Our test hall checks how spacecraft couplings meet and lock. We need a floor-standing six-axis robot arm that carries a satellite mock-up and sets it onto partner couplings. We will also sell the arm for other handling work.

1. Volume: 1,000 a year.
2. Payload: 20 kg in all at the tool flange, mock-up included. At that full load the centre of gravity lies up to 120 mm ahead of the flange and 100 mm off its axis. Flange to ISO 9409-1-50-4-M6.
3. Reach: 1.55 m from the vertical axis to the wrist centre.
4. Travel: 180° each way about the vertical axis, with a hard stop that survives a runaway at the price of a small spare part. Tool tilt 105° each way, tool roll one full turn each way.
5. Speed, each joint moving alone: 150°/s for the three main joints, 300°/s for the wrist joints.
6. Repeatability: 0.1 mm.
7. The three partner couplings face upward, 744 mm above the floor, at 935/-15, 1040/-215 and 1000/-540 mm (ahead/left of the vertical axis). Each has a ring 108 mm outside and 70 mm inside, with three 60° petals and 45° flanks, that meets a like ring 8.5 mm above its face. Four spring pins inside it carry 24 V and data.
8. The mock-up must report contact force and torque in all directions, connect to those pins and show a red light.
9. Floor: three M16 anchors on a 600 mm circle. Our hoist limits the arm to 450 kg.
10. Supply: 400 V three-phase, 4 kW, and 24 V from our own drive cabinet.
11. Without power the arm holds any pose. One person can then free a chosen joint by hand, but not by accident.
12. Indoor hall with dust and splashes: IP54.

## Design

**What the load asks of each joint**

I put the flange 85 mm from the wrist centre. The load's centre is then 205 mm ahead and 100 mm aside, or 228 mm away. That asks 20 × 9.81 × 0.228 = 45 N m of the forearm roll and of the tilt, and 20 × 9.81 × 0.10 = 20 N m of the tool roll.

The lower arm is 705 mm long. The wrist centre lies 755 mm ahead of the elbow and 135 mm above it, which is 767 mm away. With the elbow at its -60° end the two links span 1,450 mm. The shoulder stands 100 mm ahead of the vertical axis, so the reach is 1,550 mm.

**Where the elbow's motor stands**

A motor on the elbow is the obvious layout. The shoulder drive would then hold the whole stretched arm, an estimated 850 to 1,000 N m. The motor (10.7 kg) and its main bearing (6.8 kg) would add 17.5 × 9.81 × 0.705 = 121 N m. That is more than the 950 N m which one drive gives continuously.

So the elbow motor stays at the shoulder and works through a parallel linkage: a 160 mm crank, a tie rod and an equal crank on the upper arm. The rod's force runs parallel to the lower arm, so it puts no torque on the shoulder drive. That drive holds only the lower arm and the weight hung at the elbow, at most about 690 N m. The other drive holds the moment about the elbow, about 320 N m.

The price is elbow travel. At 65° the crank's lever shrinks to 160 × cos 65° = 68 mm, and the 2,000 N m peak puts 29.6 kN into the rod. The rod is ductile iron, 32 × 32 mm, with its shank up to 12 mm off the line of its eyes. Direct load and bending give about 110 MPa at a tooling hole, before notch effects. These and the rod's fatigue must be worked out before release. Its spherical roller bearings hold 44 kN static.

**One gear train, used three times**

A motor and reducer on the joint's own axis would be shorter, but would block the centre of axis 1, where the wires must rise. Two spur stages put the motor 270 mm aside and leave a 51 mm cable pipe. The stages are 144:13 and 111:11, or 111.8:1:

- Torque: 9 N m × 111.8 = 1,006 N m before losses, rated at 950.
- Speed: 4,000 rpm / 111.8 = 215°/s.
- Brake: 20 N m × 111.8 = 2,236 N m.

Each output turns in a crossed roller bearing, 115 × 240 × 28 mm. On axis 1 the tilting moment of about 1.2 kN m loads it with roughly 15 kN, against 135 kN static. The elbow drive's bearing has the hardest case, since the rod pulls 140 mm to one side of it. At peak that makes 2 × 4.1 / 0.1775 + 29.6 = 76 kN, before a second bearing in the lower arm takes its share. Twelve M8 screws clamp the gear to its link. Their friction holds 12 × 25 kN × 0.12 = 36 kN against 2,000 / 0.0695 = 29 kN at peak, and two 10 mm spring pins back them up.

**A full turn that still ends at a stop**

A fixed 26 mm pin and a 32 mm lug at 225 mm radius would end the turn at 173°. The pin therefore rides on a slide with 37 mm of travel each way, and the stop comes at 182°. Behind each buffer is an aluminium tube that folds at an estimated 29 kN over 28 mm. It takes about 810 J, against an estimated 745 J in the stretched arm at its full 175°/s. The tube is the spare part.

**Wrist motors behind the elbow**

Two motors in the wrist would put 5.3 kg some 850 mm further out and cost 44 N m. All three sit behind the elbow instead. One turns the forearm tube, and two drive concentric shafts inside it.

| Joint | Ratio | Rated, N m | Needed, N m |
|---|---|---|---|
| Forearm roll | 40.0 | 65 | 50 |
| Tilt | 33.0 | 56 | 50 |
| Tool roll | 54.7 | 22 | 20 |

The tool roll's drive crosses the tilt axis and reacts on it with half its torque, so the tilt can need 20 × 9.81 × (0.205 + 0.05) = 50 N m. The two shafts' reactions raise the forearm roll to about 50 N m as well.

The motors give 1.9 N m each. On the tool roll the small gears set the rating, since the motor alone would give 104 N m. The forearm tube runs in two ball bearings 146 mm apart. The load and the forearm put about 1.5 kN on the rear one, which holds 15 kN static.

**Iron below, aluminium above**

Base, bearing plate and frame are cast iron. The lower arm, linkage, forearm tube and tilt housing are ductile iron. The upper arm housing and wrist housing, which the arm must lift, are A356 aluminium in T6, and so are the gear covers.

The frame is 536 mm across, and its oil rooms open downward and to both sides. At 1,000 a year that suits sand casting with cores, followed by milling of the seats. It asks for draft and 3 mm of stock.

Gears are 16MnCr5, hobbed and case-hardened. An outside gear works grinds the flanks. Flat plates are laser-cut. Motors, bearings, seals, bevel gears and connectors are bought.

**A mock-up that finds its partner**

A six-axis force sensor sits on the flange. A plate, three posts and the coupling body follow, wrapped in foil. The guide ring copies the partner's, and its flanks steer it in. The contact board stands inside the ring, and a red lamp looks out through the foil. Before the foil goes on, two-part silicone must cover the lamp's soldered tags and, through the hole behind the board, the board's back and plug. It isn't in the model yet. Over the three couplings the shoulder leans only 7° to 23°, well inside its travel.

**Wires past a moving rod**

A 24 mm bundle rises through the pipe into a potted rubber boot. The wrist motors' share of it climbs inside the lower arm and enters the rear cover through a sealed gland. The tie rod sweeps low over the frame, so a clamp leans the bundle 22° aside. The mock-up's wires run outside in a cable chain, with a free loop at the wrist.

Seven booted buttons at the base release the brakes. By hand, a brake lifts only while the enable button and its own button are held together.

**Order of building and service**

The base is bolted down first, then the axis 1 gearing, the frame and its motor. Lower arm and parallel arm drop in together between the gear cases, and each case is filled from its outer side. Upper arm, tie rod, forearm and the bench-built wrist follow, then harness, oil and mock-up. Each motor comes off from outside. It slides 0.25 mm either way to set its backlash.

**Check against the brief**

The model below still lacks the changes that points 4, 11 and 12 and the elbow call for, and the arm can't be released before all are made.

1. Volume: the processes suit 1,000 a year. The feeding of the large castings is only estimated and must be proved before patterns are cut.
2. Payload: every joint's rating exceeds its calculated load, the tilt and tool roll by only about a tenth. Link masses are estimates, so this is to be tested. The flange is met, with four M6 threads on a 50 mm circle round a 31.5 mm recess.
3. Reach: met, 1,550 mm.
4. Travel: 180° about the vertical is met. The gearing allows 120° of tilt and 400° of tool roll, but the wire loop is to be tested at both. A runaway at the motor's own 215°/s brings 745 × (215 / 175)² = 1,125 J, more than the tube takes, so that case is missed. The tube must be resized for 1,125 J and what the powered motor adds, with a margin for the estimated masses. Pin, lug, base, gears and arm must be checked for its force, and the stop then tested at 215°/s with the drive live.
5. Speed: met for single joints, with 215°/s available on the main axes and at least 548°/s at the wrist. When shoulder and elbow turn the same way their speeds add on the elbow's motor, and the controller must slow them.
6. Repeatability: to be tested. The 0.03 mm of play in the output mesh lets axis 1 float 0.03 / 138.75 × 1,550 = 0.34 mm at full reach, so it must approach from one side. The result also rests on the ground flanks.
7. Partner couplings: met for position and ring shape. The faces lie at 52 + 608 + 1 + 83 = 744 mm, the farthest 1,136 mm out, and the mock-up's ring has the same 108 and 70 mm, petals and flanks.
8. Force, contacts and light: provided. The hanging wires also pull on the sensor, so it must be zeroed in the working pose.
9. Anchors: met, with three 18.5 mm holes on a 600 mm circle. Mass: expected at 385 kg, to be weighed.
10. Supply: voltages met. The motors are rated at 10.2 kW together, so the controller must cap their combined draw at 4 kW, to be tested on the real duty.
11. Holding: met by calculation, with 2,236 N m of brake against 690 at the shoulder and 320 at the elbow, and 128, 106 and 71 N m against 50, 50 and 20 at the wrist. Release by hand: met with the drives off. The brakes lift on the cabinet's 24 V, so a full power cut alone would leave them shut. The arm must therefore ship with a 24 V, 2 Ah battery and its charger, to be fitted in the cabinet; the model has neither so far. Behind a diode, it feeds the release buttons' line and nothing else. A main brake takes 0.75 A, so a full charge lifts one for about 2 / 0.75 = 2.7 hours, and only with the battery fitted is this met too. A freed shoulder or elbow also sinks under its load, so the arm must be slung first.
12. IP54: the arm has its seals, gaskets and breathers, to be tested. At the mock-up a bare contact board and bare lamp tags would miss it, so silicone must seal the tags and the board's back and plug. Only the contact faces then lie bare. The test bench must keep them dead until docked, and they are still to be tested in dust and splashes.

One more weak spot is the elbow. A runaway at full speed into its rear stop is still to be tested, and overloads the linkage, which must then be inspected. A broken rod would drop the forearm, so this stop needs a crushable part that yields before the linkage does, worked out from the runaway's energy plus the push of a live drive, and without loss of reach. Whether it fits the 40 mm that the rubber damper fills between rod and lower arm must still be checked.

design.py (build123d, millimetres) builds the pieces and their assembly, and ends with product, the parts list, where each made piece names the folder of its shop programs. Its other words: bodies: what moves as one, the first standing still; joins: how the copies of a body hold; joints: a tree, each at 0 in the pose drawn; stops: copies that meet at the end of a range; loops: pins that close a linkage; couples: gears, screws, belts and cables; followers: pushed along until they touch; order: each copy with the way it comes from, and how far; show: about six seconds of the product at work; stands: false if it is held, hung or bolted down; mounted: what a wall, door or bench holds; pushed: stays until it is moved on; yearly: how many are made in a year; spec: the ratings, loads, sizes and flows of such a product; drives: what moves each axis; tools: tool points with their payload; harnesses: wires and cables with their ends, holds and runs, cut to length. Part 1 of 5:

FILE: design.py
"""Six-axis arm with a parallel linkage, 20 kg at 1.55 m, holding a satellite mock-up over its target box.

Every link is built with x forward, y to the robot's left and z up. An outline is a list of circles (u, v, radius),
counter-clockwise, with a belt drawn round them; a negative radius is a hollow corner.
"""
import math
import random
from collections import namedtuple
from contextlib import contextmanager
from functools import cache

from build123d import *


def polar(radius, angle, about=(0, 0)):
    return (about[0] + radius * math.cos(math.radians(angle)), about[1] + radius * math.sin(math.radians(angle)))


def ring(circle, count, first=0, about=(0, 0)):
    return [polar(circle / 2, first + 360 * k / count, about) for k in range(count)]


def oblong(u0, u1, v0, v1, r):
    return [(u1 - r, v0 + r, r), (u1 - r, v1 - r, r), (u0 + r, v1 - r, r), (u0 + r, v0 + r, r)]


# A turned piece: where it starts on its axis, then (diameter, to) for each step outside and inside; 0 inside is solid.
Round = namedtuple("Round", "start outside inside", defaults=[()])
Cone = namedtuple("Cone", "d end")  # a step that slopes from the diameter before it
Teeth = namedtuple("Teeth", "module count shift start end")
Bevel = namedtuple("Bevel", "count mate face front hub back bores flats")
# Machined features: the side that the tool comes from, the level of the mouth on that axis, and places across it.
Facing = namedtuple("Facing", "side level outline width")
Bore = namedtuple("Bore", "side level spots d depth cored fit over", defaults=[0, False, 0])
Drill = namedtuple("Drill", "side level spots d depth ream", defaults=[False])
Tap = namedtuple("Tap", "side level spots d depth")
Slot = namedtuple("Slot", "side level ends width depth")
Pocket = namedtuple("Pocket", "side level outline depth")
Notch = namedtuple("Notch", "side level angles depth waist reach")  # 60 degrees wide at the waist, with flanks of 45 degrees
Groove = namedtuple("Groove", "side level at d width depth")
Tang = namedtuple("Tang", "d flats start end runout", defaults=[5])
Casting = namedtuple("Casting", "body rooms")


def tip(teeth):
    return teeth.module * (teeth.count + 2 + 2 * teeth.shift)


def centres(a, b):
    return a.module * (a.count + b.count) / 2


def dowel_slot(side, level, at, toward, d, depth):
    """The second dowel of a pair only clocks: it stands in a short slot that points at the first."""
    return Slot(side, level, ring(1, 2, math.degrees(math.atan2(toward[1] - at[1], toward[0] - at[0])), at), d + 0.02, depth)


def key_seat(d, middle, size):
    width, length, depth = KEYS[size]
    return Slot("+X", d / 2, ring(length - width + 0.2, 2, 90, (0, middle)), width, depth)


def mark(side, level, at):
    """A homing mark: the two marks of an axis stand side by side when it is at 0."""
    return Drill(side, level, [at], 3, 0.8)


def seal_groove(side, level, at, which):
    bore, cord = O_RINGS[which]
    return Groove(side, level, at, bore + cord, *GROOVES[cord])


# ---- Axes
SHOULDER_X, SHOULDER_Z = 100, 615
LOWER_ARM, ELBOW_RISE, FOREARM, FLANGE_X = 705, 135, 755, 85
CRANK = 160
POSE = {1: -10, 2: 8, 3: -19, 4: 0, 5: 101, 6: 0}
RANGE = {1: (-180, 180), 2: (-100, 110), 3: (-60, 65), 4: (-400, 400), 5: (-120, 120), 6: (-400, 400)}

# ---- Shop sizes
STOCK, LEAD_IN, PRESS, SHIFT = 3, 0.5, 0.04, 0.4
# A gear works grinds all flanks after hardening, to ISO 1328 grade 5. A motor slides toward its wheel, and a bevel gear is shimmed. Where both shafts lie in fixed seats,
# the pinion is ground in seven tooth thicknesses 0.01 apart, and is picked by the measured distance of the seats before the case is shut
BACKLASH, MOTOR_SLIDE = 0.015, 0.25  # off the teeth of each gear; each way
PITCH = {3: 0.5, 4: 0.7, 5: 0.8, 6: 1, 8: 1.25, 10: 1}  # M10 x 1 is the thread of the plugs, DIN 906 and 908
CLEAR = {3: 3.4, 4: 4.5, 5: 5.5, 6: 6.6, 8: 9}
HEAD = {3: (5.5, 2.5), 4: (7, 3), 5: (8.5, 4), 6: (10, 5), 8: (13, 6)}  # ISO 4762: head, key
BEARINGS = {  # bore, outside, width, static kN, kind
    "6001": (12, 28, 8, 2.4, "ball"), "6201": (12, 32, 10, 3.1, "ball"), "6004": (20, 42, 12, 5, "ball"),
    "61903": (17, 30, 7, 2.6, "ball"), "61806": (30, 42, 7, 2.9, "ball"), "61810": (50, 65, 7, 6.8, "ball"), "61816": (80, 100, 10, 15, "ball"), "61821": (105, 130, 13, 19.6, "ball"),
    "61832": (160, 200, 20, 64, "sealed C3 ball"), "7006": (30, 55, 13, 10, "angular contact ball"), "BS2-2205": (25, 52, 23, 44, "sealed spherical roller"),
    "32004": (20, 42, 15, 27, "taper roller"), "32008": (40, 68, 19, 71, "taper roller")}
# A ring that no press tool reaches when it goes in is a sliding fit, in an H7 seat or on a g6 journal; the other ring is pressed on the bench
SLIDING_RINGS, RING_PLAY = {"6001": "outer", "61806": "outer", "61903": "outer", "6201": "inner"}, 0.008
SEALS = {"160x190": (160, 190, 15), "60x80": (60, 80, 8), "40x62": (40, 62, 7), "48x62": (48, 62, 8), "120x140": (120, 140, 10), "50x60": (50, 60, 4), "40x55": (40, 55, 7)}  # DIN 3760
NEEDLES = {"HK1010": (10, 14, 10, 5.1), "HK1712": (17, 23, 12, 10.3), "K18x24x12": (18, 24, 12, 14.9)}  # drawn cups and a cage: bore, outside, width, static kN
KEYS = {"4x8": (4, 8, 2.5), "4x16": (4, 16, 2.5), "6x20": (6, 20, 3.5)}  # DIN 6885 A: width and height, length, depth in the shaft
O_RINGS, GROOVES = {"Wrist": (87, 3), "Motor": (117, 2), "Wrist motor": (58, 2), "Cover": (170, 3.5)}, {2: (3, 1.5), 3.5: (5, 2.7)}  # bore, cord; width and depth by cord
SHIM, WASHER, DAMPER_SLEEVE, EARTH_RING = 0.5, 1, 7, 0.8
SHIMS = {"Shim 22x28": (22.1, 27.9), "Shim 20x28": (20.1, 28), "Shim 30x42": (30.1, 41.9), "Shim 50x56": (50.1, 56), "Shim 80x87": (80.1, 87)}  # bore, outside
WASHERS = {"Thrust washer 10x16": (10.1, 16, WASHER), "Thrust washer 17x30": (17.1, 30, WASHER), "Thrust washer 18x30": (18.1, 30, WASHER), "Thrust washer 42x62": (42, 62, 1.5), **{name: (*size, SHIM) for name, size in SHIMS.items()},
           "Large washer": (5.3, 15, WASHER), "Lock washer": (4.3, 8, WASHER), "Bonded seal": (6.7, 11, WASHER), "Damper sleeve": (6.3, 8, DAMPER_SLEEVE), "Boot clamp": (71.2, 72.8, 7)}  # bore, outside, width
CAPS, SEAL_PRESS = {80: 10, 68: 8, 28: 4}, 0.2  # sealing caps: diameter, width; what a rubber rim is larger than its bore
LOCK_NUTS = {"KM1": (12, 1, 22, 4), "KM5": (25, 1.5, 38, 7), "KM8": (40, 1.5, 58, 9)}  # DIN 981: thread, pitch, outside, width

# ---- Drive of axes 1, 2 and 3: z runs from the output face into the gear case, x toward the motor
MAIN_BORE, MAIN_OD, MAIN_Z, MAIN_WIDTH, HUB_CIRCLE, RING_CIRCLE, MAIN_SCREWS = 115, 240, 26, 28, 139, 217, 12  # crossed roller bearing RU178
OUTPUT_TEETH, SHAFT_TEETH = Teeth(2.5, 111, -SHIFT, 57, 95), Teeth(2.5, 11, SHIFT, 44, 98)
WHEEL_TEETH, PINION_TEETH = Teeth(1.5, 144, -SHIFT, 100, 116), Teeth(1.5, 13, SHIFT, 98, 118)
SHAFT_OFF = centres(OUTPUT_TEETH, SHAFT_TEETH)
MOTOR_OFF = SHAFT_OFF + centres(WHEEL_TEETH, PINION_TEETH)
WEB_Z, WHEEL_TOP, MOTOR_Z, OUTPUT_PILOT, MAIN_SEAL_Z = 72, 120, 144, 100, 6
TAPER_OD, TAPER_WIDTH, MAIN_SEAT = *BEARINGS["32004"][1:3], MAIN_OD + 0.06
# The intermediate shaft goes in with its wheel and both bearing cones on: the inner cone passes beside the output gear, slides under it, and drops into its cup
TAPER_Z, TAPER_SEAT, SHAFT_ASIDE = SHAFT_TEETH.start - TAPER_WIDTH, 12, 10
SHAFT_BOSS_Z, SHAFT_BOSS_CORE = TAPER_Z + TAPER_SEAT, 34
OUTPUT_RING = Round(-4, [(OUTPUT_PILOT - 0.04, 0), (153, 0), Cone(160, 7), (160, MAIN_Z), (MAIN_BORE, MAIN_Z + 5)], [(84, MAIN_Z + 5)])
OUTPUT_GEAR = Round(49, [(MAIN_BORE, MAIN_Z + MAIN_WIDTH), (160, OUTPUT_TEETH.start), (tip(OUTPUT_TEETH), OUTPUT_TEETH.end)], [(80, WEB_Z), (246, OUTPUT_TEETH.end)])
MAIN_SHAFT = Round(TAPER_Z, [(20, SHAFT_TEETH.start), (tip(SHAFT_TEETH), SHAFT_TEETH.end), (22 + PRESS, WHEEL_TOP - 0.5), (20, 135)])
MAIN_WHEEL = Round(SHAFT_TEETH.end, [(35, WHEEL_TEETH.start), (tip(WHEEL_TEETH), WHEEL_TEETH.end), (35, WHEEL_TOP)], [(22, WHEEL_TOP)])
MAIN_KEY_SEAT = key_seat(22, 108.6, "6x20")
MAIN_PINION = Round(PINION_TEETH.start, [(tip(PINION_TEETH), PINION_TEETH.end), (16.5, WHEEL_TOP), (14.025, 148)])
HUB_SPOTS, RING_SPOTS = ring(HUB_CIRCLE, MAIN_SCREWS), ring(RING_CIRCLE, MAIN_SCREWS, 15)
HUB_PINS, HUB_PIN, HUB_PIN_IN = [polar(HUB_CIRCLE / 2, a) for a in (105, 255)], (10, 80), 12  # spring pins key gear, bearing and ring to the link
OUTPUT_RING_CUTS = [Drill("+Z", MAIN_Z, HUB_SPOTS, CLEAR[8], MAIN_Z + 1), Drill("+Z", MAIN_Z, HUB_PINS, HUB_PIN[0], MAIN_Z + 1)]
OUTPUT_GEAR_CUTS = [Drill("-Z", MAIN_Z + MAIN_WIDTH, HUB_SPOTS, CLEAR[8], 19), Drill("-Z", MAIN_Z + MAIN_WIDTH, HUB_PINS, HUB_PIN[0], 19)]
MAIN_WHEEL_CUTS = [Bore("+Z", WHEEL_TEETH.end, ring(128, 6), 46, 17)]
MOTOR_SIDE, MOTOR_LENGTH, MOTOR_PILOT, MOTOR_CIRCLE, MOTOR_FLANGE, MOTOR_SOCKET = 130, 160, 110, 145, 12, (82, 138)
MAIN_SOCKETS, WRIST_SOCKETS = {"power": -14, "signal": 14}, {"power": 8, "signal": -7}  # off the motor's middle
MOTOR_COVER, MOTOR_COVER_HEIGHT = [(s * x, s * y, 15) for s in (1, -1) for x, y in ((59, 0), (24, 51), (-24, 51))], 26
MOTOR_COVER_SPOTS = [(x, y) for x in (-26, 26) for y in (-54, 54)]
MOTOR_COVER_CUTS = [Facing("-Z", 0, MOTOR_COVER, 0), Bore("+Z", MOTOR_COVER_HEIGHT, MOTOR_COVER_SPOTS, 8, 4), Drill("+Z", MOTOR_COVER_HEIGHT - 4, MOTOR_COVER_SPOTS, CLEAR[4], 23)]


def hub_cuts(side, level):
    """Where a link takes its output ring."""
    return [Bore(side, level, [(0, 0)], 180, 0, 80, over=STOCK), Bore(side, level, [(0, 0)], OUTPUT_PILOT, 6, 84, True), Tap(side, level, HUB_SPOTS, 8, 21), Drill(side, level, HUB_PINS, HUB_PIN[0], HUB_PIN_IN + 1)]


# ---- Base
BASE_TOP, BASE_FLOOR, BASE_R, BASE_REAR, BASE_HALF, BOX_TOP, FOOT_TOP = 150, 4, 205, -385, 150, 140, 38
FOOT_SPOTS = ring(600, 3)  # M16 floor screws, 520 across and 450 along
PLATE_OUTLINE, PLATE_OPENING, GASKET_SEAT = oblong(-144, 144, 8, 136, 14), oblong(-126, 126, 26, 118, 12), 38
PLATE_SPOTS = [(y, z) for y in (-128, 0, 128) for z in (17, 127)]
GASKET, GASKET_GAP, SHEET, PLATE = 2, 1.6, 3, 4
EARTH_LUG_X, EARTH_LUG_AT, PLATE_EARTH_AT = BASE_REAR + 60, (108, 42), (108, 38)
# Stop of axis 1: a lug under the bearing plate pushes a pin and its slide along a channel, until a buffer meets the end 2 degrees past the range.
# In a crash the tube behind that buffer folds at 29 kN over 28 mm, which takes 800 J, and is then renewed
STOP_R, STOP_Z, STOP_TRAVEL, STOP_CRUSH, STOP_SHEET, STOP_PLAY = 225, 141, 37, 28, 6, 0.4
STOP_SLIDE, CRUSH_TUBE, CRUSH_SOCKET, BUFFER_HEAD = (40, 70, 30), (20, 2, 48), 6, 5  # width, length, height; diameter, wall, length
STOP_DEPTH, STOP_REACH = STOP_SLIDE[2] + STOP_PLAY, STOP_TRAVEL + STOP_SLIDE[1] / 2 - CRUSH_SOCKET + CRUSH_TUBE[2] + BUFFER_HEAD
STOP_PIN, STOP_LUG, STOP_LUG_Z = Round(-28, [(24 + PRESS, 0), (26, 18)]), oblong(STOP_R - 19, STOP_R + 19, -16, 16, 3), STOP_Z + STOP_SHEET + 1.5
STOP_SLIDE_CUTS = [Bore("+Z", 0, [(0, 0)], 24, STOP_SLIDE[2] + 0.5, 0, True),
                   *[Bore(side, s * STOP_SLIDE[1] / 2, [(0, -STOP_SLIDE[2] / 2)], CRUSH_TUBE[0] + 0.2, CRUSH_SOCKET) for s, side in ((1, "+Y"), (-1, "-Y"))]]
STOP_CHANNEL = oblong(*(s * (STOP_SLIDE[0] + STOP_PLAY) / 2 - STOP_R for s in (-1, 1)), -STOP_REACH, STOP_REACH, 8.5)
STOP_PLATE, STOP_WINDOW = oblong(-STOP_R - 42, -STOP_R + 42, -126, 126, 14), [(-STOP_R, s * (STOP_TRAVEL + STOP_CRUSH + 2), STOP_PIN.outside[1][0] / 2 + 0.8) for s in (-1, 1)]
STOP_SPOTS = [(u - STOP_R, v) for u in (-30, 30) for v in (-22, 22)]
HOME_AT, DRAIN_AT = polar(256, 232), (0, -22)  # with axis 1 at 0, a gauge pin drops through the rim into a foot; what runs down the cable pipe leaves by the drain
BASE_CUTS = [Bore("-Z", 0, FOOT_SPOTS, 76, 0, over=STOCK), Bore("+Z", FOOT_TOP, FOOT_SPOTS, 40, 0, over=STOCK), Bore("+Z", FOOT_TOP, FOOT_SPOTS, 18.5, FOOT_TOP + 0.5),
             *hub_cuts("+Z", BASE_TOP), Drill("+Z", FOOT_TOP + STOCK, [HOME_AT], 8, 10, True), Facing("+Z", STOP_Z, [(-STOP_R, s * 110, 44) for s in (-1, 1)], 44),
             Slot("+Z", STOP_Z, [(-STOP_R, s * (STOP_REACH - 12)) for s in (-1, 1)], 22, STOP_DEPTH), Pocket("+Z", STOP_Z, STOP_CHANNEL, STOP_DEPTH), Tap("+Z", STOP_Z, STOP_SPOTS, 8, 16),
             Facing("-X", BASE_REAR, [(y, z, r + GASKET_SEAT) for y, z, r in PLATE_OPENING], GASKET_SEAT + 2)]  # the last is the seat of the connector plate's gasket
BASE_DRILLING = [Drill("+Z", FOOT_TOP + STOCK, [polar(245, 120 * k + a) for k in range(3) for a in (-6, 6)], 8, 40), Tap("-X", BASE_REAR, PLATE_SPOTS, 6, 13),
                 Tap("-X", EARTH_LUG_X, [EARTH_LUG_AT], 4, 9), Tap("-Z", BASE_FLOOR, [DRAIN_AT], 10, 11)]  # the first are tooling holes
POWER_AT, SIGNAL_AT, BUTTONS_AT, BUTTON_PITCH, BUTTON_HOLE = (58, 82), (-100, 54), (-58, 95), 14, 8
POWER_SPOTS = [(POWER_AT[0] + u, POWER_AT[1] + v) for u in (-51.5, 51.5) for v in (-16, 16)]  # bulkhead housing, size 16 B
SIGNAL_SPOTS = ring(30, 4, 45, SIGNAL_AT)  # M23 square flange
BUTTON_SPOTS = [((k - 3) * BUTTON_PITCH, 0) for k in range(7)]  # a brake lifts only while the first button is held with its own
BUTTON_GUARD, GUARD_WINDOW, GUARD_SHEET, GUARD_SPOTS = oblong(-57, 57, -22, 22, 8), [(*at, 7.5) for at in BUTTON_SPOTS[::6]], 6, ring(29, 2, 90)  # the boots lie 4 under its face
BRAKE_BOARD, BRAKE_BOARD_SPOTS = (120, 40), [(u, v) for u in (-54, 54) for v in (-13, 13)]
TRAY_Z, TRAY_LENGTH, TRAY_HALF, TRAY_LIP, TRAY_SPOTS = 33, 170, 72, 59, [(-50, 51), (50, 51)]
MEASURING_BOARD, MEASURING_BOARD_AT, MEASURING_BOARD_SPOTS = (124, 76), (104, -30), [(u, v) for u in (-57, 57) for v in (-33, 33)]
BATTERY_AT, BATTERY_SPOTS, STANDOFF = (70, 42), [(-33, 0), (33, 0)], 12
CLAMP_PITCH, CLAMP_RISE = 26, 28  # cable clamps
TRAY_CLAMP_AT = (158, 42)
EARTH_BAR, EARTH_BAR_AT, EARTH_BAR_SPOTS, EARTH_WAYS, EARTH_PITCH = (72, 9, 12), (84, 65), ring(62, 2), 8, 6.5

# ---- Frame
TRAIN_1, TRAIN_2 = 153, 250  # where motor 1 lies seen from above, and motors 2 and 3 seen from the right
SHAFT_1, MOTOR_1 = polar(SHAFT_OFF, TRAIN_1), polar(MOTOR_OFF, TRAIN_1)
SHOULDER = (SHOULDER_X, SHOULDER_Z)
SHAFT_2, MOTOR_2 = polar(SHAFT_OFF, TRAIN_2, SHOULDER), polar(MOTOR_OFF, TRAIN_2, SHOULDER)
RIM, RIM_Z, DECK_Z, HUMP_Z, BOSS_Z = [(0, 0, 268), (*MOTOR_1, 118)], BASE_TOP + MAIN_Z, 258, 280, 296
RIM_SPOTS = [polar(254, TRAIN_1 + a) for a in range(60, 301, 30)] + [polar(106, TRAIN_1 + a, MOTOR_1) for a in (-55, 0, 55)] + [polar(170, TRAIN_1 + a, SHAFT_1) for a in (-60, 60)]
RIM_DOWELS = [polar(254, TRAIN_1 + a) for a in (75, 255)]
OIL_SPOTS = [(185, 0), (-175, -70)]  # drains
# Axis 1 is filled through the dome until oil stands at the plug over its upper bearing. The oil grows by 0.41 L over 50 K, and the dome holds 0.78 L of air
DOME, DOME_Z = [(-176, -6, 34), (-170, -54, 34), (-88, -54, 34), (-88, -2, 34)], 366
CHEEK_Y, CASE_IN, CASE_Y = 100, 103, 190
# The front of each gear case runs out into the deck in a wide hollow, and a haunch under the deck's edge leads its load into the drum's wall
CASE_TOE, DECK_HAUNCH = [(108, DECK_Z - 18, 18), (131, DECK_Z + 20, -24)], 45
CASE = [(*SHOULDER, 168), (*SHAFT_2, 135), (*MOTOR_2, 96), (*SHAFT_2, 135)]
CASE_SPOTS, CASE_SEATS = ([polar(156 + out, a, SHOULDER) for a in (-30, 2, 34, 66, 98, 162)] + [polar(r + out, TRAIN_2 + a, SHAFT_2) for r, a in ((129, -95), (124, -62), (124, 62), (129, 95))]
                          + [polar(85 + out, TRAIN_2, MOTOR_2)] for out in (0, 3.2))
CASE_DOWELS = [polar(156, 130, SHOULDER), polar(124, TRAIN_2 + 78, SHAFT_2)]
CASE_OIL_SPOTS = [(24, 296), (-34, 519)]  # drain, and filler at the oil level
EYE, EYE_R, EYE_HOLE = polar(178, 130, SHOULDER), 38, 28
LUG, LUG_Y = [(*polar(146, 88, SHOULDER), 18), (*EYE, EYE_R), (*polar(140, 158, SHOULDER), 18)], 203
LID_Y, LID_D, LID_SPOTS, VENT_AT = 265, 200, ring(150, 3, 10), polar(75, 70)
LID_PAD, MOTOR_PAD_R = [(*polar(126, a, SHOULDER), 7) for a in (-14, -3)], 83.5
POST_Z, POST_SPOTS = 284, ring(32, 2, 90, (60, 17))
POST_POCKET, POST_ROOF = [(*POST_SPOTS[1], 10), (*POST_SPOTS[0], 10), (36, 33, 6)], 20  # cored from below, under the cable bracket
FEED_RIBS = [[(*polar(r, a, SHOULDER), 22) for r in (120, 200)] for a in (90, 190, 300)]  # in each gear case, from the main bearing's seat to the riser on the crown and to both stop lugs
PIPE_COLLAR, BOOT_AT, BOOT_NECK, BOOT_CUP, BOOT_HEIGHT, BOOT_WALL, BUNDLE_D = 68, (10, 17), 27.6, 14, 57, 2, 24
PIPE = Round(194, [(55.6, 194), Cone(60, 200), (60, 254), (62 + PRESS, POST_Z), (PIPE_COLLAR, POST_Z + 10)], [(53.6, 194), Cone(51, 200), (51, POST_Z - 4), Cone(63, POST_Z + 10)])
BEARING_PLATE_CUTS = [Facing("+Z", RIM_Z, RIM, 34), Bore("+Z", RIM_Z, [(0, 0)], 232, 0, 176, over=STOCK), Bore("+Z", RIM_Z + 10, [(0, 0)], MAIN_SEAT, 10, 232, True), Bore("+Z", RIM_Z, [(0, 0)], 190, MAIN_Z - MAIN_SEAL_Z, 180, True),
                      Bore("+Z", BASE_TOP + SHAFT_BOSS_Z, [SHAFT_1], TAPER_OD, TAPER_SEAT, 0, True),
                      Bore("+Z", BASE_TOP + TAPER_Z, [SHAFT_1], 34, 3), Tap("+Z", RIM_Z, ring(RING_CIRCLE, MAIN_SCREWS, TRAIN_1 + 15), 8, 14),
                      Tap("+Z", RIM_Z, RIM_SPOTS, 8, 17), Drill("+Z", RIM_Z, [*RIM_DOWELS, HOME_AT], 8, 16, True)]
BEARING_PLATE_DRILLING = [Tap("-Z", BASE_TOP + 7, OIL_SPOTS, 10, 20)]


def case_cuts(s):
    """The seats in one gear case of the frame; s is 1 on the left and -1 on the right."""
    side, y = "+Y" if s > 0 else "-Y", lambda z: s * (CHEEK_Y + z)
    return [Facing(side, s * CASE_Y, CASE, 30), Bore(side, y(MAIN_Z), [SHOULDER], 232, 0, 176, over=STOCK), Bore(side, y(MAIN_Z + 10), [SHOULDER], MAIN_SEAT, 10, 232, True),
            Bore(side, y(MAIN_Z), [SHOULDER], 190, MAIN_Z - MAIN_SEAL_Z, 180, True), Bore(side, y(SHAFT_BOSS_Z), [SHAFT_2], TAPER_OD, TAPER_SEAT, SHAFT_BOSS_CORE - 2, True),
            Tap(side, y(MAIN_Z), ring(RING_CIRCLE, MAIN_SCREWS, TRAIN_2 + 15, SHOULDER), 8, 14), Tap(side, s * CASE_Y, CASE_SPOTS, 8, 16), Drill(side, s * CASE_Y, CASE_DOWELS, 8, 12, True)]


FRAME_CUTS = [Facing("-Z", RIM_Z, RIM, 50), Bore("-Z", BASE_TOP + WHEEL_TOP + 1, [SHAFT_1], TAPER_OD, TAPER_WIDTH + SHIM - 1, 0, True), Bore("-Z", BASE_TOP + WHEEL_TOP + TAPER_WIDTH + SHIM, [SHAFT_1], 34, 2),
              Drill("-Z", RIM_Z, [*RIM_SPOTS, HOME_AT], CLEAR[8], 17), Drill("-Z", RIM_Z, RIM_DOWELS[:1], 8, 9, True), dowel_slot("-Z", RIM_Z, *RIM_DOWELS[::-1], 8, 9),
              Bore("+Z", BASE_TOP + MOTOR_Z, [MOTOR_1], 174, 0, 100, over=STOCK), Bore("+Z", BASE_TOP + MOTOR_Z, [MOTOR_1], MOTOR_PILOT + 2 * MOTOR_SLIDE, 6, 100, True), seal_groove("+Z", BASE_TOP + MOTOR_Z, MOTOR_1, "Motor"),
              Tap("+Z", BASE_TOP + MOTOR_Z, ring(MOTOR_CIRCLE, 4, TRAIN_1 + 45, MOTOR_1), 8, 15), Bore("-Z", DECK_Z - 9, [(0, 0)], 62, POST_Z - DECK_Z + 10, 52, True),
              *case_cuts(1), *case_cuts(-1)]
FRAME_DRILLING = [Tap("+Z", DOME_Z, [c[:2] for c in DOME[:2]], 10, 13), Tap("+Z", BOSS_Z, [SHAFT_1], 10, 13), Tap("+Z", POST_Z, POST_SPOTS, 6, 12), mark("+Z", SHOULDER_Z + CASE[0][2] + 2, (SHOULDER_X, -CASE_IN - 11)),
                  Tap("+Y", CASE_IN + 11, CASE_OIL_SPOTS, 10, 15), Tap("-Y", -CASE_IN - 11, CASE_OIL_SPOTS, 10, 15)]


def gear_cover_cuts(s):
    inner, outer, y = "-Y" if s > 0 else "+Y", "+Y" if s > 0 else "-Y", lambda z: s * (CHEEK_Y + z)
    return [Facing(inner, s * CASE_Y, CASE, 0), Bore(inner, y(WHEEL_TOP + 1), [SHAFT_2], TAPER_OD, TAPER_WIDTH + SHIM - 1, 0, True), Bore(inner, y(WHEEL_TOP + TAPER_WIDTH + SHIM), [SHAFT_2], 34, 2),
            Drill(inner, s * CASE_Y, CASE_DOWELS[1:], 8, 9, True), dowel_slot(inner, s * CASE_Y, *CASE_DOWELS, 8, 9), Drill(inner, s * CASE_Y, CASE_SPOTS, CLEAR[8], 26),
            Bore(outer, s * LID_Y, [SHOULDER], 236, 0, 124, over=STOCK), Bore(outer, y(MOTOR_Z), [MOTOR_2], 172, 0, 100, over=STOCK), Bore(outer, y(MOTOR_Z), [MOTOR_2], MOTOR_PILOT + 2 * MOTOR_SLIDE, 6, 100, True),
            seal_groove(outer, s * LID_Y, SHOULDER, "Cover"), seal_groove(outer, y(MOTOR_Z), MOTOR_2, "Motor"),
            Bore(outer, y(128), [EYE], EYE_HOLE, 28, over=4), Drill(outer, s * LID_Y, [(SHOULDER_X + VENT_AT[0], SHOULDER_Z + VENT_AT[1])], 11, 12), Tap(outer, y(MOTOR_Z), ring(MOTOR_CIRCLE, 4, TRAIN_2 + 45, MOTOR_2), 8, 15),
            Bore(outer, y(112), CASE_SEATS, 20, 0, over=36), Tap(outer, s * LID_Y, [(SHOULDER_X + u, SHOULDER_Z + v) for u, v in LID_SPOTS], 6, 14)]


# ---- Lower arm, parallel arm and tie rod
ARM_ROWS = [(30, -50, 104, 92), (120, -24, 117, 91), (210, -18, 123, 86), (300, -18, 124, 80), (390, -18, 124, 75), (480, -18, 121, 70),
            (535, -19, 109, 65), (580, -21, 90, 60), (640, -25, 62, 55), (705, -30, 40, 52)]  # height, back, front, half width
ARM_WALL, ARM_CORNER, CHEEK_R, FORK_HALF, HEAD_R, HEAD_HALF = 7, 20, 118, 72, 48, 66
FORK_GAP = [(130, -130, 10), (130, 30, 10), (106, 48, -8), (92, 135, 10), (-20, 153, 10), (-130, 135, 10), (-130, -130, 10)]  # higher at the back, for the parallel arm in its overrun
ARM_WINDOW = [(38, 545, 24), (32, 580, 24)]
ARM_CLAMPS, ARM_PAD_IN, ARM_PAD_OUT = [(42, 215), (38, 440)], -8, -21
# Stop of axis 2: each side damper is a cap on a cast horn, and its ends are squeezed between that horn and a lug on the gear case
SIDE_DAMPER, SIDE_DAMPER_AT, SIDE_DAMPER_Y, DAMPER_SEAT = (88, 22, 40), (62, 185), 92, 8
HORN, HORN_Y = oblong(-22, 22, -8, 8, 4), SIDE_DAMPER_Y + SIDE_DAMPER[2] - DAMPER_SEAT
FRONT_DAMPER, FRONT_DAMPER_Z, FRONT_DAMPER_X, FRONT_DAMPER_PITCH = (128, 26, 26), 507, 123, 84
STRIKE_Z, STRIKE_HALF = 492, 42  # the back wall is thicker where the rod damper meets it
OVERRUN = 1  # degrees past the range of axis 2, where the side dampers meet lugs on the gear cases
LOWER_ARM_CUTS = [*hub_cuts("+Y", CHEEK_Y),
                  Bore("+Y", HEAD_HALF, [(0, LOWER_ARM)], 100, 0, 30, over=STOCK), Bore("+Y", HEAD_HALF, [(0, LOWER_ARM)], 42, 40, 32, True),
                  Bore("-Y", -98, [(0, 0)], 200.05, 22.6, 186, True), Bore("-Y", -HEAD_HALF, [(0, LOWER_ARM)], 100, 0, 30, over=STOCK), Bore("-Y", -HEAD_HALF, [(0, LOWER_ARM)], 42, 40, 32, True),
                  *[cut for s, side in ((1, "+Y"), (-1, "-Y")) for cut in (
                      Bore(side, s * HORN_Y, [SIDE_DAMPER_AT], 50, 0, over=STOCK), Tap(side, s * HORN_Y, [SIDE_DAMPER_AT], 6, 12))],
                  Facing("+X", FRONT_DAMPER_X, [(y, FRONT_DAMPER_Z, 18) for y in (-60, 60)], 18), Tap("+X", FRONT_DAMPER_X, ring(FRONT_DAMPER_PITCH, 2, 0, (0, FRONT_DAMPER_Z)), 6, 20),
                  *[cut for at in ARM_CLAMPS for cut in (Facing("-X", ARM_PAD_OUT, [(y, at[1], 18) for y in (-62, 62)], 18), Drill("-X", ARM_PAD_OUT, ring(CLAMP_PITCH, 2, 0, at), CLEAR[6], 15))]]
LOWER_ARM_DRILLING = [mark("-Y", -86.2, (0, 200)), mark("-X", -46.2, (HEAD_HALF - 5, LOWER_ARM))]
LEVER_Y, ROD_HALF, ROD_EYE, ROD_DEPTH, ROD_WIDTH, ROD_SET = -18.7, 17, 35, 32, 32, 22
ROD_BEARING, ROD_SEAT_D, ROD_SEAT, ROD_SCREW_Y, LEVER_BACK = BEARINGS["BS2-2205"][2] / 2, 36, 52, -78, -116
ROD_KINKS = (150, 235, 480, 560)
# Stops of axis 3: the shank lies behind its eyes, so that it clears the lower arm while either damper is squeezed
ROD_BACK = 12
ROD_DAMPER, ROD_DAMPER_X, ROD_DAMPER_Z = (ROD_WIDTH, 46, 40), 20, LOWER_ARM - 72
ROD_SEAT_CUTS = [Bore("+Y", LEVER_Y, [(-CRANK, 0)], 80, 0, over=STOCK), Bore("+Y", LEVER_Y, [(-CRANK, 0)], ROD_SEAT_D, ROD_SEAT, 0, True), Drill("+Y", LEVER_Y - ROD_SEAT, [(-CRANK, 0)], CLEAR[8], 9)]
PARALLEL_ARM_CUTS = [*hub_cuts("-Y", -CHEEK_Y), *ROD_SEAT_CUTS, Bore("-Y", ROD_SCREW_Y, [(-CRANK, 0)], 16, 0, over=STOCK)]
PARALLEL_ARM_JOURNAL = (160, -76)
TIE_ROD_DRILLING = [Drill("+Y", ROD_WIDTH / 2, [(-ROD_BACK, z) for z in (48, 110, LOWER_ARM - 48)], 6, ROD_WIDTH + 1), Tap("+X", ROD_DAMPER_X, [(0, ROD_DAMPER_Z)], 6, 13)]  # the first are tooling holes
ROD_EYES = [(0, 0), (0, LOWER_ARM)]
TIE_ROD_CUTS = [Bore("+Y", ROD_HALF, ROD_EYES, 76, 0, 40, over=STOCK), Bore("+Y", ROD_HALF, ROD_EYES, 52, ROD_HALF + ROD_BEARING, 44, True),
                Pocket("+Y", ROD_HALF, oblong(ROD_DAMPER_X, ROD_DAMPER_X + 22, ROD_DAMPER_Z - 38, ROD_DAMPER_Z + 38, 10.5), 2 * ROD_HALF), Bore("-Y", -ROD_HALF, ROD_EYES, 76, 0, 40, over=STOCK)]
ROD_PIN = Round(LEVER_Y - ROD_SEAT + 1, [(ROD_SEAT_D + PRESS, LEVER_Y), (41.8, -14), (30, -ROD_BEARING), (25, 20.5)])
ROD_PIN_DRILLING = [Tap("-Z", ROD_PIN.start, [(0, 0)], 8, 15)]
ELBOW_SHAFT = Round(-123, [(40, -HEAD_HALF), (42.03, HEAD_HALF), (48, 92.6), (40, 123)])  # the collar stops on the lower arm, and places the left bearing

# ---- Upper arm: x runs from the motor plate toward the wrist
EAR_IN, EAR_OUT, BOSS_Y, NOSE_X, ELBOW_SEAT = 70, 92, 135, 262, 92
LEVER_POCKET = [(-CRANK, 0, 9), (50 - CRANK, 0, 5)]  # cored, behind the rod pin
TUBE_TEETH, LAYSHAFT_TEETH, WHEEL_4_TEETH = Teeth(1.5, 80, -SHIFT, 58, 80), Teeth(1.5, 12, SHIFT, 56, 82), Teeth(1, 72, -SHIFT, 3, 13)
GEAR_5_TEETH, GEAR_6_TEETH = Teeth(1, 88, -SHIFT, 34, 44), Teeth(1, 82, -SHIFT, 18, 28)  # the long pinion passes the smaller one
WRIST_PINION_TEETH = {axis: Teeth(1, 12, SHIFT, t.start - 1, t.end + 1) for axis, t in ((4, WHEEL_4_TEETH), (5, GEAR_5_TEETH), (6, GEAR_6_TEETH))}
AXIS_4 = (0, ELBOW_RISE)
MOTOR_4_RISE = 40
WRIST_MOTOR_AT = {4: polar(MOTOR_4_RISE, 90, AXIS_4), 5: polar(centres(GEAR_5_TEETH, WRIST_PINION_TEETH[5]), -40, AXIS_4), 6: polar(centres(GEAR_6_TEETH, WRIST_PINION_TEETH[6]), 223, AXIS_4)}
LAYSHAFT_OFF = centres(TUBE_TEETH, LAYSHAFT_TEETH)
LAYSHAFT_TURN = 180 - math.degrees(math.asin((LAYSHAFT_OFF ** 2 + MOTOR_4_RISE ** 2 - centres(WHEEL_4_TEETH, WRIST_PINION_TEETH[4]) ** 2) / (2 * LAYSHAFT_OFF * MOTOR_4_RISE)))
LAYSHAFT_AT, LAYSHAFT_CUP = polar(LAYSHAFT_OFF, LAYSHAFT_TURN, AXIS_4), 10.3  # how deep its needle cup lies in the motor plate
WRIST_MOTOR_SIDE, WRIST_MOTOR_LENGTH, WRIST_MOTOR_PILOT, WRIST_MOTOR_CIRCLE, MOTOR_PLATE = 70, 160, 50, 78, 15
GEAR_CASE = [(*AXIS_4, 83), (50, 92, 34), (*AXIS_4, 83), (*LAYSHAFT_AT, 54), (-46, 94, 31)]
GEAR_CASE_SPOTS = [polar(75, a, AXIS_4) for a in (270, 12, 50, 168)] + [polar(46.5, a, LAYSHAFT_AT) for a in (75, 145)]
GEAR_CASE_DOWELS = [polar(75, 31, AXIS_4), polar(46.5, 180, LAYSHAFT_AT)]
WRIST_MOTOR_SPOTS = [p for at in WRIST_MOTOR_AT.values() for p in ring(WRIST_MOTOR_CIRCLE, 4, 45, at)]
PAD_SPOTS, PAD_Y = [(x, z) for x in (132, 174) for z in (100, 168)], 96
HOUSING_DRILLING = [Tap("-X", 0, GEAR_CASE_SPOTS, 6, 13), mark("-Y", -81, (NOSE_X - 7, ELBOW_RISE)), mark("-X", -51.8, (EAR_IN + 5, 0))]
HOUSING_CUTS = [Facing("-X", 0, GEAR_CASE, 34), Drill("-X", 0, GEAR_CASE_DOWELS, 6, 9, True), Bore("-X", 88, [AXIS_4], 100, 12 + SHIM, 90, True),
                Bore("-X", 88, [LAYSHAFT_AT], *BEARINGS["6201"][1:3], 0, True), Bore("-X", 98, [LAYSHAFT_AT], 26, 0.5),
                Bore("+X", NOSE_X, [AXIS_4], 168, 0, 118, over=STOCK), Bore("+X", NOSE_X, [AXIS_4], 140, 11, 120, True), Bore("+X", NOSE_X - 11, [AXIS_4], 130, 16, 120, True),
                *[cut for s, side in ((1, "+Y"), (-1, "-Y")) for cut in (
                    Bore(side, s * BOSS_Y, [(0, 0)], 92, 0, 52, over=STOCK), Bore(side, s * BOSS_Y, [(0, 0)], 68, BOSS_Y - ELBOW_SEAT, 54, True), Bore(side, s * ELBOW_SEAT, [(0, 0)], 62, 23, 54, True))],
                Bore("+Y", PAD_Y, PAD_SPOTS, 28, 0, over=STOCK), Tap("+Y", PAD_Y, PAD_SPOTS, 8, 18),
                *ROD_SEAT_CUTS, Bore("-Y", ROD_SCREW_Y, [(-CRANK, 0)], 16, 0, over=ROD_SCREW_Y - LEVER_BACK)]
MOTOR_PLATE_CUTS = [Bore("+X", 0, [LAYSHAFT_AT], NEEDLES["HK1010"][1], LAYSHAFT_CUP, 0, True), Drill("+X", 0, GEAR_CASE_SPOTS, CLEAR[6], 16),
                    Drill("+X", 0, GEAR_CASE_DOWELS[1:], 6, 8, True), dowel_slot("+X", 0, *GEAR_CASE_DOWELS, 6, 7), Bore("+X", 0, list(WRIST_MOTOR_AT.values()), 23, 12.5),
                    Bore("-X", -MOTOR_PLATE, list(WRIST_MOTOR_AT.values()), WRIST_MOTOR_PILOT + 2 * MOTOR_SLIDE, 3.5, 0, True), Tap("-X", -MOTOR_PLATE, WRIST_MOTOR_SPOTS, 5, 10.5),
                    *[seal_groove("-X", -MOTOR_PLATE, at, "Wrist motor") for at in WRIST_MOTOR_AT.values()]]
# A pinion's shank keeps its full size out of the motor's shaft, and only narrows where the hob runs out
WRIST_PINIONS = {axis: Round(-33, [(14 + PRESS / 2, t.start - 15), Cone(10.2, t.start - 9), (10.2, t.start), (tip(t), t.end)]) for axis, t in WRIST_PINION_TEETH.items()}
LAYSHAFT = Round(-9.5, [(10, 2), (12 + PRESS / 2, 22), (15, LAYSHAFT_TEETH.start), (tip(LAYSHAFT_TEETH), LAYSHAFT_TEETH.end), (15, 88), (12, 98)])
WHEEL_4 = Round(WASHER + 0.3, [(18, WHEEL_4_TEETH.start), (tip(WHEEL_4_TEETH), WHEEL_4_TEETH.end), (22, 22)], [(12, 22)])
LAYSHAFT_KEY_SEAT = key_seat(12, 12, "4x16")
GEAR_5 = Round(GEAR_5_TEETH.start, [(tip(GEAR_5_TEETH), GEAR_5_TEETH.end), (40, 50), (34, TUBE_TEETH.start), (30, 65)], [(30, 41), (26, 43), (16.5, 65)])
GEAR_6 = Round(GEAR_6_TEETH.start, [(tip(GEAR_6_TEETH), GEAR_6_TEETH.end), (21, GEAR_5_TEETH.start), (17, 41)], [(7.8, 41)])
TUBE_START, WRIST_REAR = 90, -177
TUBE_END = FOREARM + WRIST_REAR
TUBE_GEAR = Round(TUBE_TEETH.start, [(tip(TUBE_TEETH), TUBE_TEETH.end), (87, TUBE_START), (46 - 0.04, TUBE_START + 4)], [(42, 65), (38, TUBE_START + 4)])
TUBE_GEAR_SPOTS, WRIST_SPOTS, WRIST_PIN, CARRIER_D = ring(63, 8), ring(117, 6), polar(58.5, 270), 92
TUBE_GEAR_CUTS = [Drill("-Z", TUBE_TEETH.start, TUBE_GEAR_SPOTS, CLEAR[6], 33)]
TUBE_OUTSIDE = [(80, TUBE_START), (80, 104), (100, 226), (105, 234), (105, 248), (114, 248), (114, 250), (120, 250), (120, 264), (128, 264), (100, 548), (100, TUBE_END - 12), (132, TUBE_END - 12), (132, TUBE_END)]
TUBE_CORE = [(40, TUBE_START + 6), (40, 118), (74, 138), (89, 228), (91, 250), (103, 262), (116, 278), (91.5, 536), (85, 556), (85, TUBE_END - 6)]
TUBE_INSIDE = [(46, TUBE_START), (46, TUBE_START + 6), *TUBE_CORE, (CARRIER_D, TUBE_END - 6), (CARRIER_D, TUBE_END)]
TUBE_DRILLING = [Tap("-Z", TUBE_START, TUBE_GEAR_SPOTS, 6, 16), Drill("+Z", TUBE_END, WRIST_SPOTS, CLEAR[8], 13), Drill("+Z", TUBE_END, [WRIST_PIN], 6, 15, True), mark("-Y", -63.7, (0, NOSE_X + 7))]
REAR_X = -MOTOR_PLATE - WRIST_MOTOR_LENGTH - SHEET
REAR_DEPTH, GLAND_AT = 66, (56, 4)
REAR = [(0, 127, 92), (16, 26, -10), (40, -12, 14), (72, -12, 14)]
REAR_OPENING = [(y, z, r - 12) for y, z, r in REAR]  # of the gasket
REAR_SPOTS = [polar(85, a, (0, 127)) for a in (10, 60, 120, 170, 220, 270)] + [(37, -18), (78, -16), (82, 60)]
REAR_COVER_CUTS = [Facing("+X", REAR_X, REAR, 0), Tap("+X", REAR_X, REAR_SPOTS, 4, 11)]
HOLDER_AT, HOLDER_PITCH, CONDUIT_D, CONDUIT_BORE, LINK_PITCH = (185, 322), 80, 71, 54, 20
CHAIN_FAR, CHAIN_NEAR = (141, -170, 280), [(198, 205, 283), (213, 275, 170), (201, 290, 0), (168, 300, -150)]  # its way over the upper arm
CHAIN_TAIL = [(-124, 325, 195), (-144, 322, 335), (-108, 318, 484), (0, 316, 548), (98, 306, 492)]  # its spare length, which is empty and lies over motor 2
CLIP_RISE, CLIP_SCREW = 84, 8  # the clip for its far end stands in place of one cover screw
CHAIN_FAR_WAY, CHAIN_DROP_WAY, CHAIN_SLEEVE = (-0.25, -0.92, -0.3), (-0.3, 0.1, -0.95), (75, 30)  # diameter and length of an end sleeve
BRACKET = [(128, 96, 10), (184, 96, 10), (248, 268, 12), (228, 366, 10), (142, 366, 10), (128, 170, 10)]

# ---- Wrist: x runs from the wrist centre
TILT_TEETH, CROSS_TEETH, BEVEL_MODULE = Teeth(1.5, 80, 0, 52.5, 60.5), Teeth(1.5, 40, 0, 52.5, 60.5), 2
CROSS_X, TANG_SEAT, PINION_FACE, END_PLAY = -centres(TILT_TEETH, CROSS_TEETH), 21, 18, 0.3
WHEEL_SEAT, WHEEL_FLATS = 17, 14  # the round and both flats are ground, and all are a press fit
BEVELS = {16: Bevel(16, 36, 10, 0, 27, 60 - SHIM, [(16.4, 30.05), (14, 42), (20 - PRESS / 2, 60 - SHIM)], 18), 36: Bevel(36, 16, 10, 16, 28, 30, [(WHEEL_SEAT - 0.03, 30)], WHEEL_FLATS - 0.04),
          12: Bevel(12, 24, 8, 0, 15.5, 29, [(8, PINION_FACE), (CLEAR[4], TANG_SEAT), (10.03, 29)], 8), 24: Bevel(24, 12, 8, 0, 26, 30, [(WHEEL_SEAT - 0.03, 30)], WHEEL_FLATS - 0.04)}  # from the cones' apex
IDLER_BEVEL, IDLER_SEAT = Bevel(12, 24, 8, 0, 17, 28, [], 0), 53.3  # cut on the end of its own shaft
IDLER_SHAFT, IDLER_KEY_SEAT = Round(25.5, [(21, 26.5), (18, IDLER_SEAT), (16.03, 63.5)]), key_seat(16, 57.8, "4x8")
WRIST_R, WRIST_HALF, SLOT_HALF, TILT_HALF, TILT_R, NOSE_R, COVER_Y, COVER_PAD_Y = 74, 50, 38, 36, 38, 33, 67, 74.5

WRIST = [(0, 0, WRIST_R), (-160, 53, 10), (-160, -53, 10)]
WRIST_COVER = [(0, 0, 73), (CROSS_X, 0, 43)]
WRIST_COVER_SPOTS, WRIST_COVER_SEATS = ([polar(68.5 + out, a) for a in (-110, -66, -22, 22, 66, 110)] + [polar(39 + out, a, (CROSS_X, 0)) for a in (-105, 105, 180)] for out in (0, 1))
WRIST_DOWELS, WRIST_PLUG = [polar(68, 0), polar(38.5, 220, (CROSS_X, 0))], (-134, 31)
WRIST_CUTS = [Bore("-X", WRIST_REAR, [(0, 0)], 140, 0, 82, over=STOCK), Bore("-X", WRIST_REAR, [(0, 0)], CARRIER_D, 27, 84, True), Tap("-X", WRIST_REAR, [(v, u) for u, v in WRIST_SPOTS], 8, 15),
              dowel_slot("-X", WRIST_REAR, WRIST_PIN[::-1], (0, 0), 6, 7),
              *[cut for s, side in ((1, "+Y"), (-1, "-Y")) for cut in (
                  Facing(side, s * WRIST_HALF, oblong(-148, 80, -80, 80, 1), 80), Bore(side, s * WRIST_HALF, [(0, 0)], 65, 7, 52, True), Bore(side, s * (WRIST_HALF - 7), [(0, 0)], 60, 6, 52, True),
                  Bore(side, s * WRIST_HALF, [(CROSS_X, 0)], NEEDLES["HK1712"][1], 15, 0, True),
                  Tap(side, s * WRIST_HALF, WRIST_COVER_SPOTS[:-1], 4, 7.5), Tap(side, s * WRIST_HALF, WRIST_COVER_SPOTS[-1:], 4, 9), Drill(side, s * WRIST_HALF, WRIST_DOWELS, 4, 5, True))]]
WRIST_DRILLING = [Tap("+Y", WRIST_HALF, [WRIST_PLUG], 10, 30), mark("+X", WRIST_R + 0.3, (-SLOT_HALF - 3, 0))]
COVER_ROOM, COVER_PAD, COVER_PAD_SPOTS = 62.5, oblong(CROSS_X - 25, CROSS_X + 21, -22, 22, 8), ring(26, 2, 90, (CROSS_X - 17, 0))
WRIST_COVER_CUTS = [Facing("-Z", WRIST_HALF, WRIST_COVER, 0), *[Bore("-Z", WRIST_HALF, [(x, 0)], tip(teeth) + 2, COVER_ROOM - WRIST_HALF) for x, teeth in ((0, TILT_TEETH), (CROSS_X, CROSS_TEETH))],
                    Bore("-Z", COVER_ROOM, [(CROSS_X, 0)], BEARINGS["6001"][1], 8 + SHIM, 0, True), Bore("-Z", COVER_ROOM, [(0, 0)], 28, 6, 0, True),
                    Drill("-Z", WRIST_HALF, WRIST_DOWELS[:1], 4, 5.5, True), *[dowel_slot("-Z", WRIST_HALF, (WRIST_DOWELS[1][0], s * WRIST_DOWELS[1][1]), WRIST_DOWELS[0], 4, 5.5) for s in (1, -1)],
                    Drill("-Z", WRIST_HALF, WRIST_COVER_SPOTS, CLEAR[4], 8), Bore("+Z", WRIST_HALF + 6, WRIST_COVER_SEATS, 10, 0, over=11), Tap("+Z", COVER_PAD_Y, COVER_PAD_SPOTS, 4, 6)]
CARRIER = Round(-215, [(56, WRIST_REAR - 6), (CARRIER_D - 0.08, -168), (CARRIER_D - 4.8, -164), (CARRIER_D - 0.08, -150)], [(42, -203), (36, -162), (42, -150)])
CROSS_SHAFT = Round(17, [(WHEEL_SEAT, WRIST_HALF + WASHER + END_PLAY), (28, CROSS_TEETH.start), (tip(CROSS_TEETH), CROSS_TEETH.end), (15, COVER_ROOM), (12, COVER_ROOM + 8)])
CROSS_TANG = Tang(WHEEL_SEAT, WHEEL_FLATS, CROSS_SHAFT.start, BEVELS[36].back, 0)
TILT_GEAR = Round(TILT_HALF - 3, [(20 - 0.04, TILT_HALF), (50, WRIST_HALF), (55, TILT_TEETH.start), (tip(TILT_TEETH), TILT_TEETH.end)])
IDLER_GEAR = Round(TILT_TEETH.start, [(tip(TILT_TEETH), TILT_TEETH.end), (27, 62)], [(31, IDLER_SEAT), (16, 62)])
SLEEVE = Round(IDLER_SHAFT.outside[0][1] + WASHER, [(32 - 0.04, TILT_HALF), (50, WRIST_HALF + SHIM), (55, 52)], [(24, 52)])  # its bore is the needles' race
TILT_CIRCLE, SLEEVE_CIRCLE = 35, 40
TILT_SPOTS, SLEEVE_SPOTS = ring(TILT_CIRCLE, 6, 30), ring(SLEEVE_CIRCLE, 6, 30)
TILT_PINS, TILT_PIN = ring(TILT_CIRCLE, 3, 60), (6, 16)  # spring pins key the gear to the tilt housing
TILT_GEAR_CUTS = [Bore("+Z", TILT_TEETH.end, TILT_SPOTS, 11, 7.5), Drill("+Z", 53, TILT_SPOTS, CLEAR[6], 18), Drill("-Z", TILT_HALF, TILT_PINS, TILT_PIN[0], TILT_PIN[1] / 2 + 1)]
IDLER_GEAR_CUTS = [Drill("+Z", TILT_TEETH.end, ring(SLEEVE_CIRCLE, 6, 15), 8, 9)]
SLEEVE_CUTS = [Bore("+Z", 52, SLEEVE_SPOTS, 8, 8), Drill("+Z", 44, SLEEVE_SPOTS, CLEAR[4], 9)]
TILT_NOSE = 73
TILT_CUTS = [Bore("+Y", TILT_HALF, [(0, 0)], 80, 0, over=STOCK), Bore("+Y", TILT_HALF, [(0, 0)], 20, 4, 0, True), Tap("+Y", TILT_HALF, TILT_SPOTS, 6, 10), Drill("+Y", TILT_HALF, TILT_PINS, TILT_PIN[0], TILT_PIN[1] / 2),
             Bore("-Y", -TILT_HALF, [(0, 0)], 80, 0, over=STOCK), Bore("-Y", -TILT_HALF, [(0, 0)], 32, 27, 0, True), Tap("-Y", -TILT_HALF, SLEEVE_SPOTS, 4, 9.5),
             Bore("+X", TILT_NOSE, [(0, 0)], 70, 0, 40, over=STOCK), Bore("+X", TILT_NOSE, [(0, 0)], 55, 22, 44, True), Bore("+X", 51, [(0, 0)], 52, 46), Bore("-X", -TILT_R, [(0, 0)], 28, 20, 0, True),
             Bore("-X", -18, [(0, 0)], 24, 24)]
TILT_DRILLING = [mark("-Y", -NOSE_R, (TILT_NOSE - 3.5, 0))]
FLANGE = Round(-30.5, [(12, 10), (WHEEL_SEAT, 30), (22, 50), (30, 64), (38, 65.5), (40, 75), (63, FLANGE_X)], [(0, FLANGE_X - 6), (31.5, FLANGE_X)])  # ISO 9409-1-50-4-M6
FLANGE_CIRCLE = 50
FLANGE_CUTS = [Tap("+Z", FLANGE_X, ring(FLANGE_CIRCLE, 4, 45), 6, 12.5), Drill("+Z", FLANGE_X, ring(FLANGE_CIRCLE, 1), 6, 11, True)]
FLANGE_TANG = Tang(22, WHEEL_FLATS, 10, BEVELS[24].back)
FLANGE_DRILLING = [mark("-Y", -FLANGE.outside[-1][0] / 2, (0, FLANGE_X - 6))]
SHAFT_5, SHAFT_6 = (20, 13, 43, FOREARM + CROSS_X - 42), (10, GEAR_6.start - 2 * END_PLAY, FOREARM + CROSS_X - TANG_SEAT)  # diameters, from, to
TANG_PLAY, TANG_5, TANG_6 = 0.02, Tang(20, 17, SHAFT_5[2], 66), Tang(10, 8, SHAFT_6[1], 42)  # two flats slide into a broached gear
NEEDLE_SEAT = Bore("+Z", SHAFT_5[3], [(0, 0)], NEEDLES["HK1010"][1], 32)
SHAFT_5_TANGS = [TANG_5, Tang(20, BEVELS[16].flats, SHAFT_5[3], SHAFT_5[3] - 18)]
SHAFT_6_CUTS = [TANG_6, Tang(10, 8, SHAFT_6[2], SHAFT_6[2] - 9), Tap("+Z", SHAFT_6[2], [(0, 0)], 4, 11), Tap("-Z", SHAFT_6[1], [(0, 0)], 5, 12)]

# ---- Mock-up and target: z runs from the tool flange
SENSOR_D, SENSOR_HEIGHT, TOP_PLATE_D, TOP_PLATE = 63, 35, 134, 8
COUPLING_Z, COUPLING_FACE, LOBES = 266, 326, (20, 140, 260)
TOOL_SPOTS = [polar(56, a) for a in LOBES]
TOOL_POST_D, TOOL_POST_Z = 16, SENSOR_HEIGHT + TOP_PLATE
TOOL_POST_DRILLING = [Tap("-Z", TOOL_POST_Z, [(0, 0)], 6, 15), Tap("+Z", COUPLING_Z, [(0, 0)], 6, 15)]
COUPLING = [c for a in LOBES for c in ((*polar(88, a - 23), 3), (*polar(88, a + 23), 3), (*polar(76, a + 60), -12))]
# Two like rings mate flank on flank, the petals of each in the gaps of the other; the partner's spring pins then stand on the lands of the contact board
GUIDE_TOP, MATING_Z, GUIDE_SEAT = COUPLING_FACE + 13, COUPLING_FACE + 8.5, COUPLING_FACE + 8
GUIDE_RING = Round(COUPLING_FACE, [(108, COUPLING_FACE + 7), Cone(100, GUIDE_TOP)], [(70, GUIDE_TOP)])
GUIDE_SPOTS, CONTACT_BOARD_D, CONTACT_SPOTS, CONTACT_LANDS, CONTACT_Z = ring(86, 3, LOBES[0] + 60), 44, ring(34, 2), 22, COUPLING_FACE + 5
PEDESTAL, PEDESTAL_DRILLING = Round(COUPLING_FACE - 6, [(46, CONTACT_Z)], [(24, CONTACT_Z)]), [Drill("+Z", CONTACT_Z, CONTACT_SPOTS, CLEAR[3], 12)]
LOBE_DOORS = [[(*polar(v, a + 90, polar(u, a)), r) for u, v, r in oblong(x, x + 7.5, -26, 26, 2.6)] for a in LOBES for x in (64.5, 73)]  # shut, and milled as shallow panels
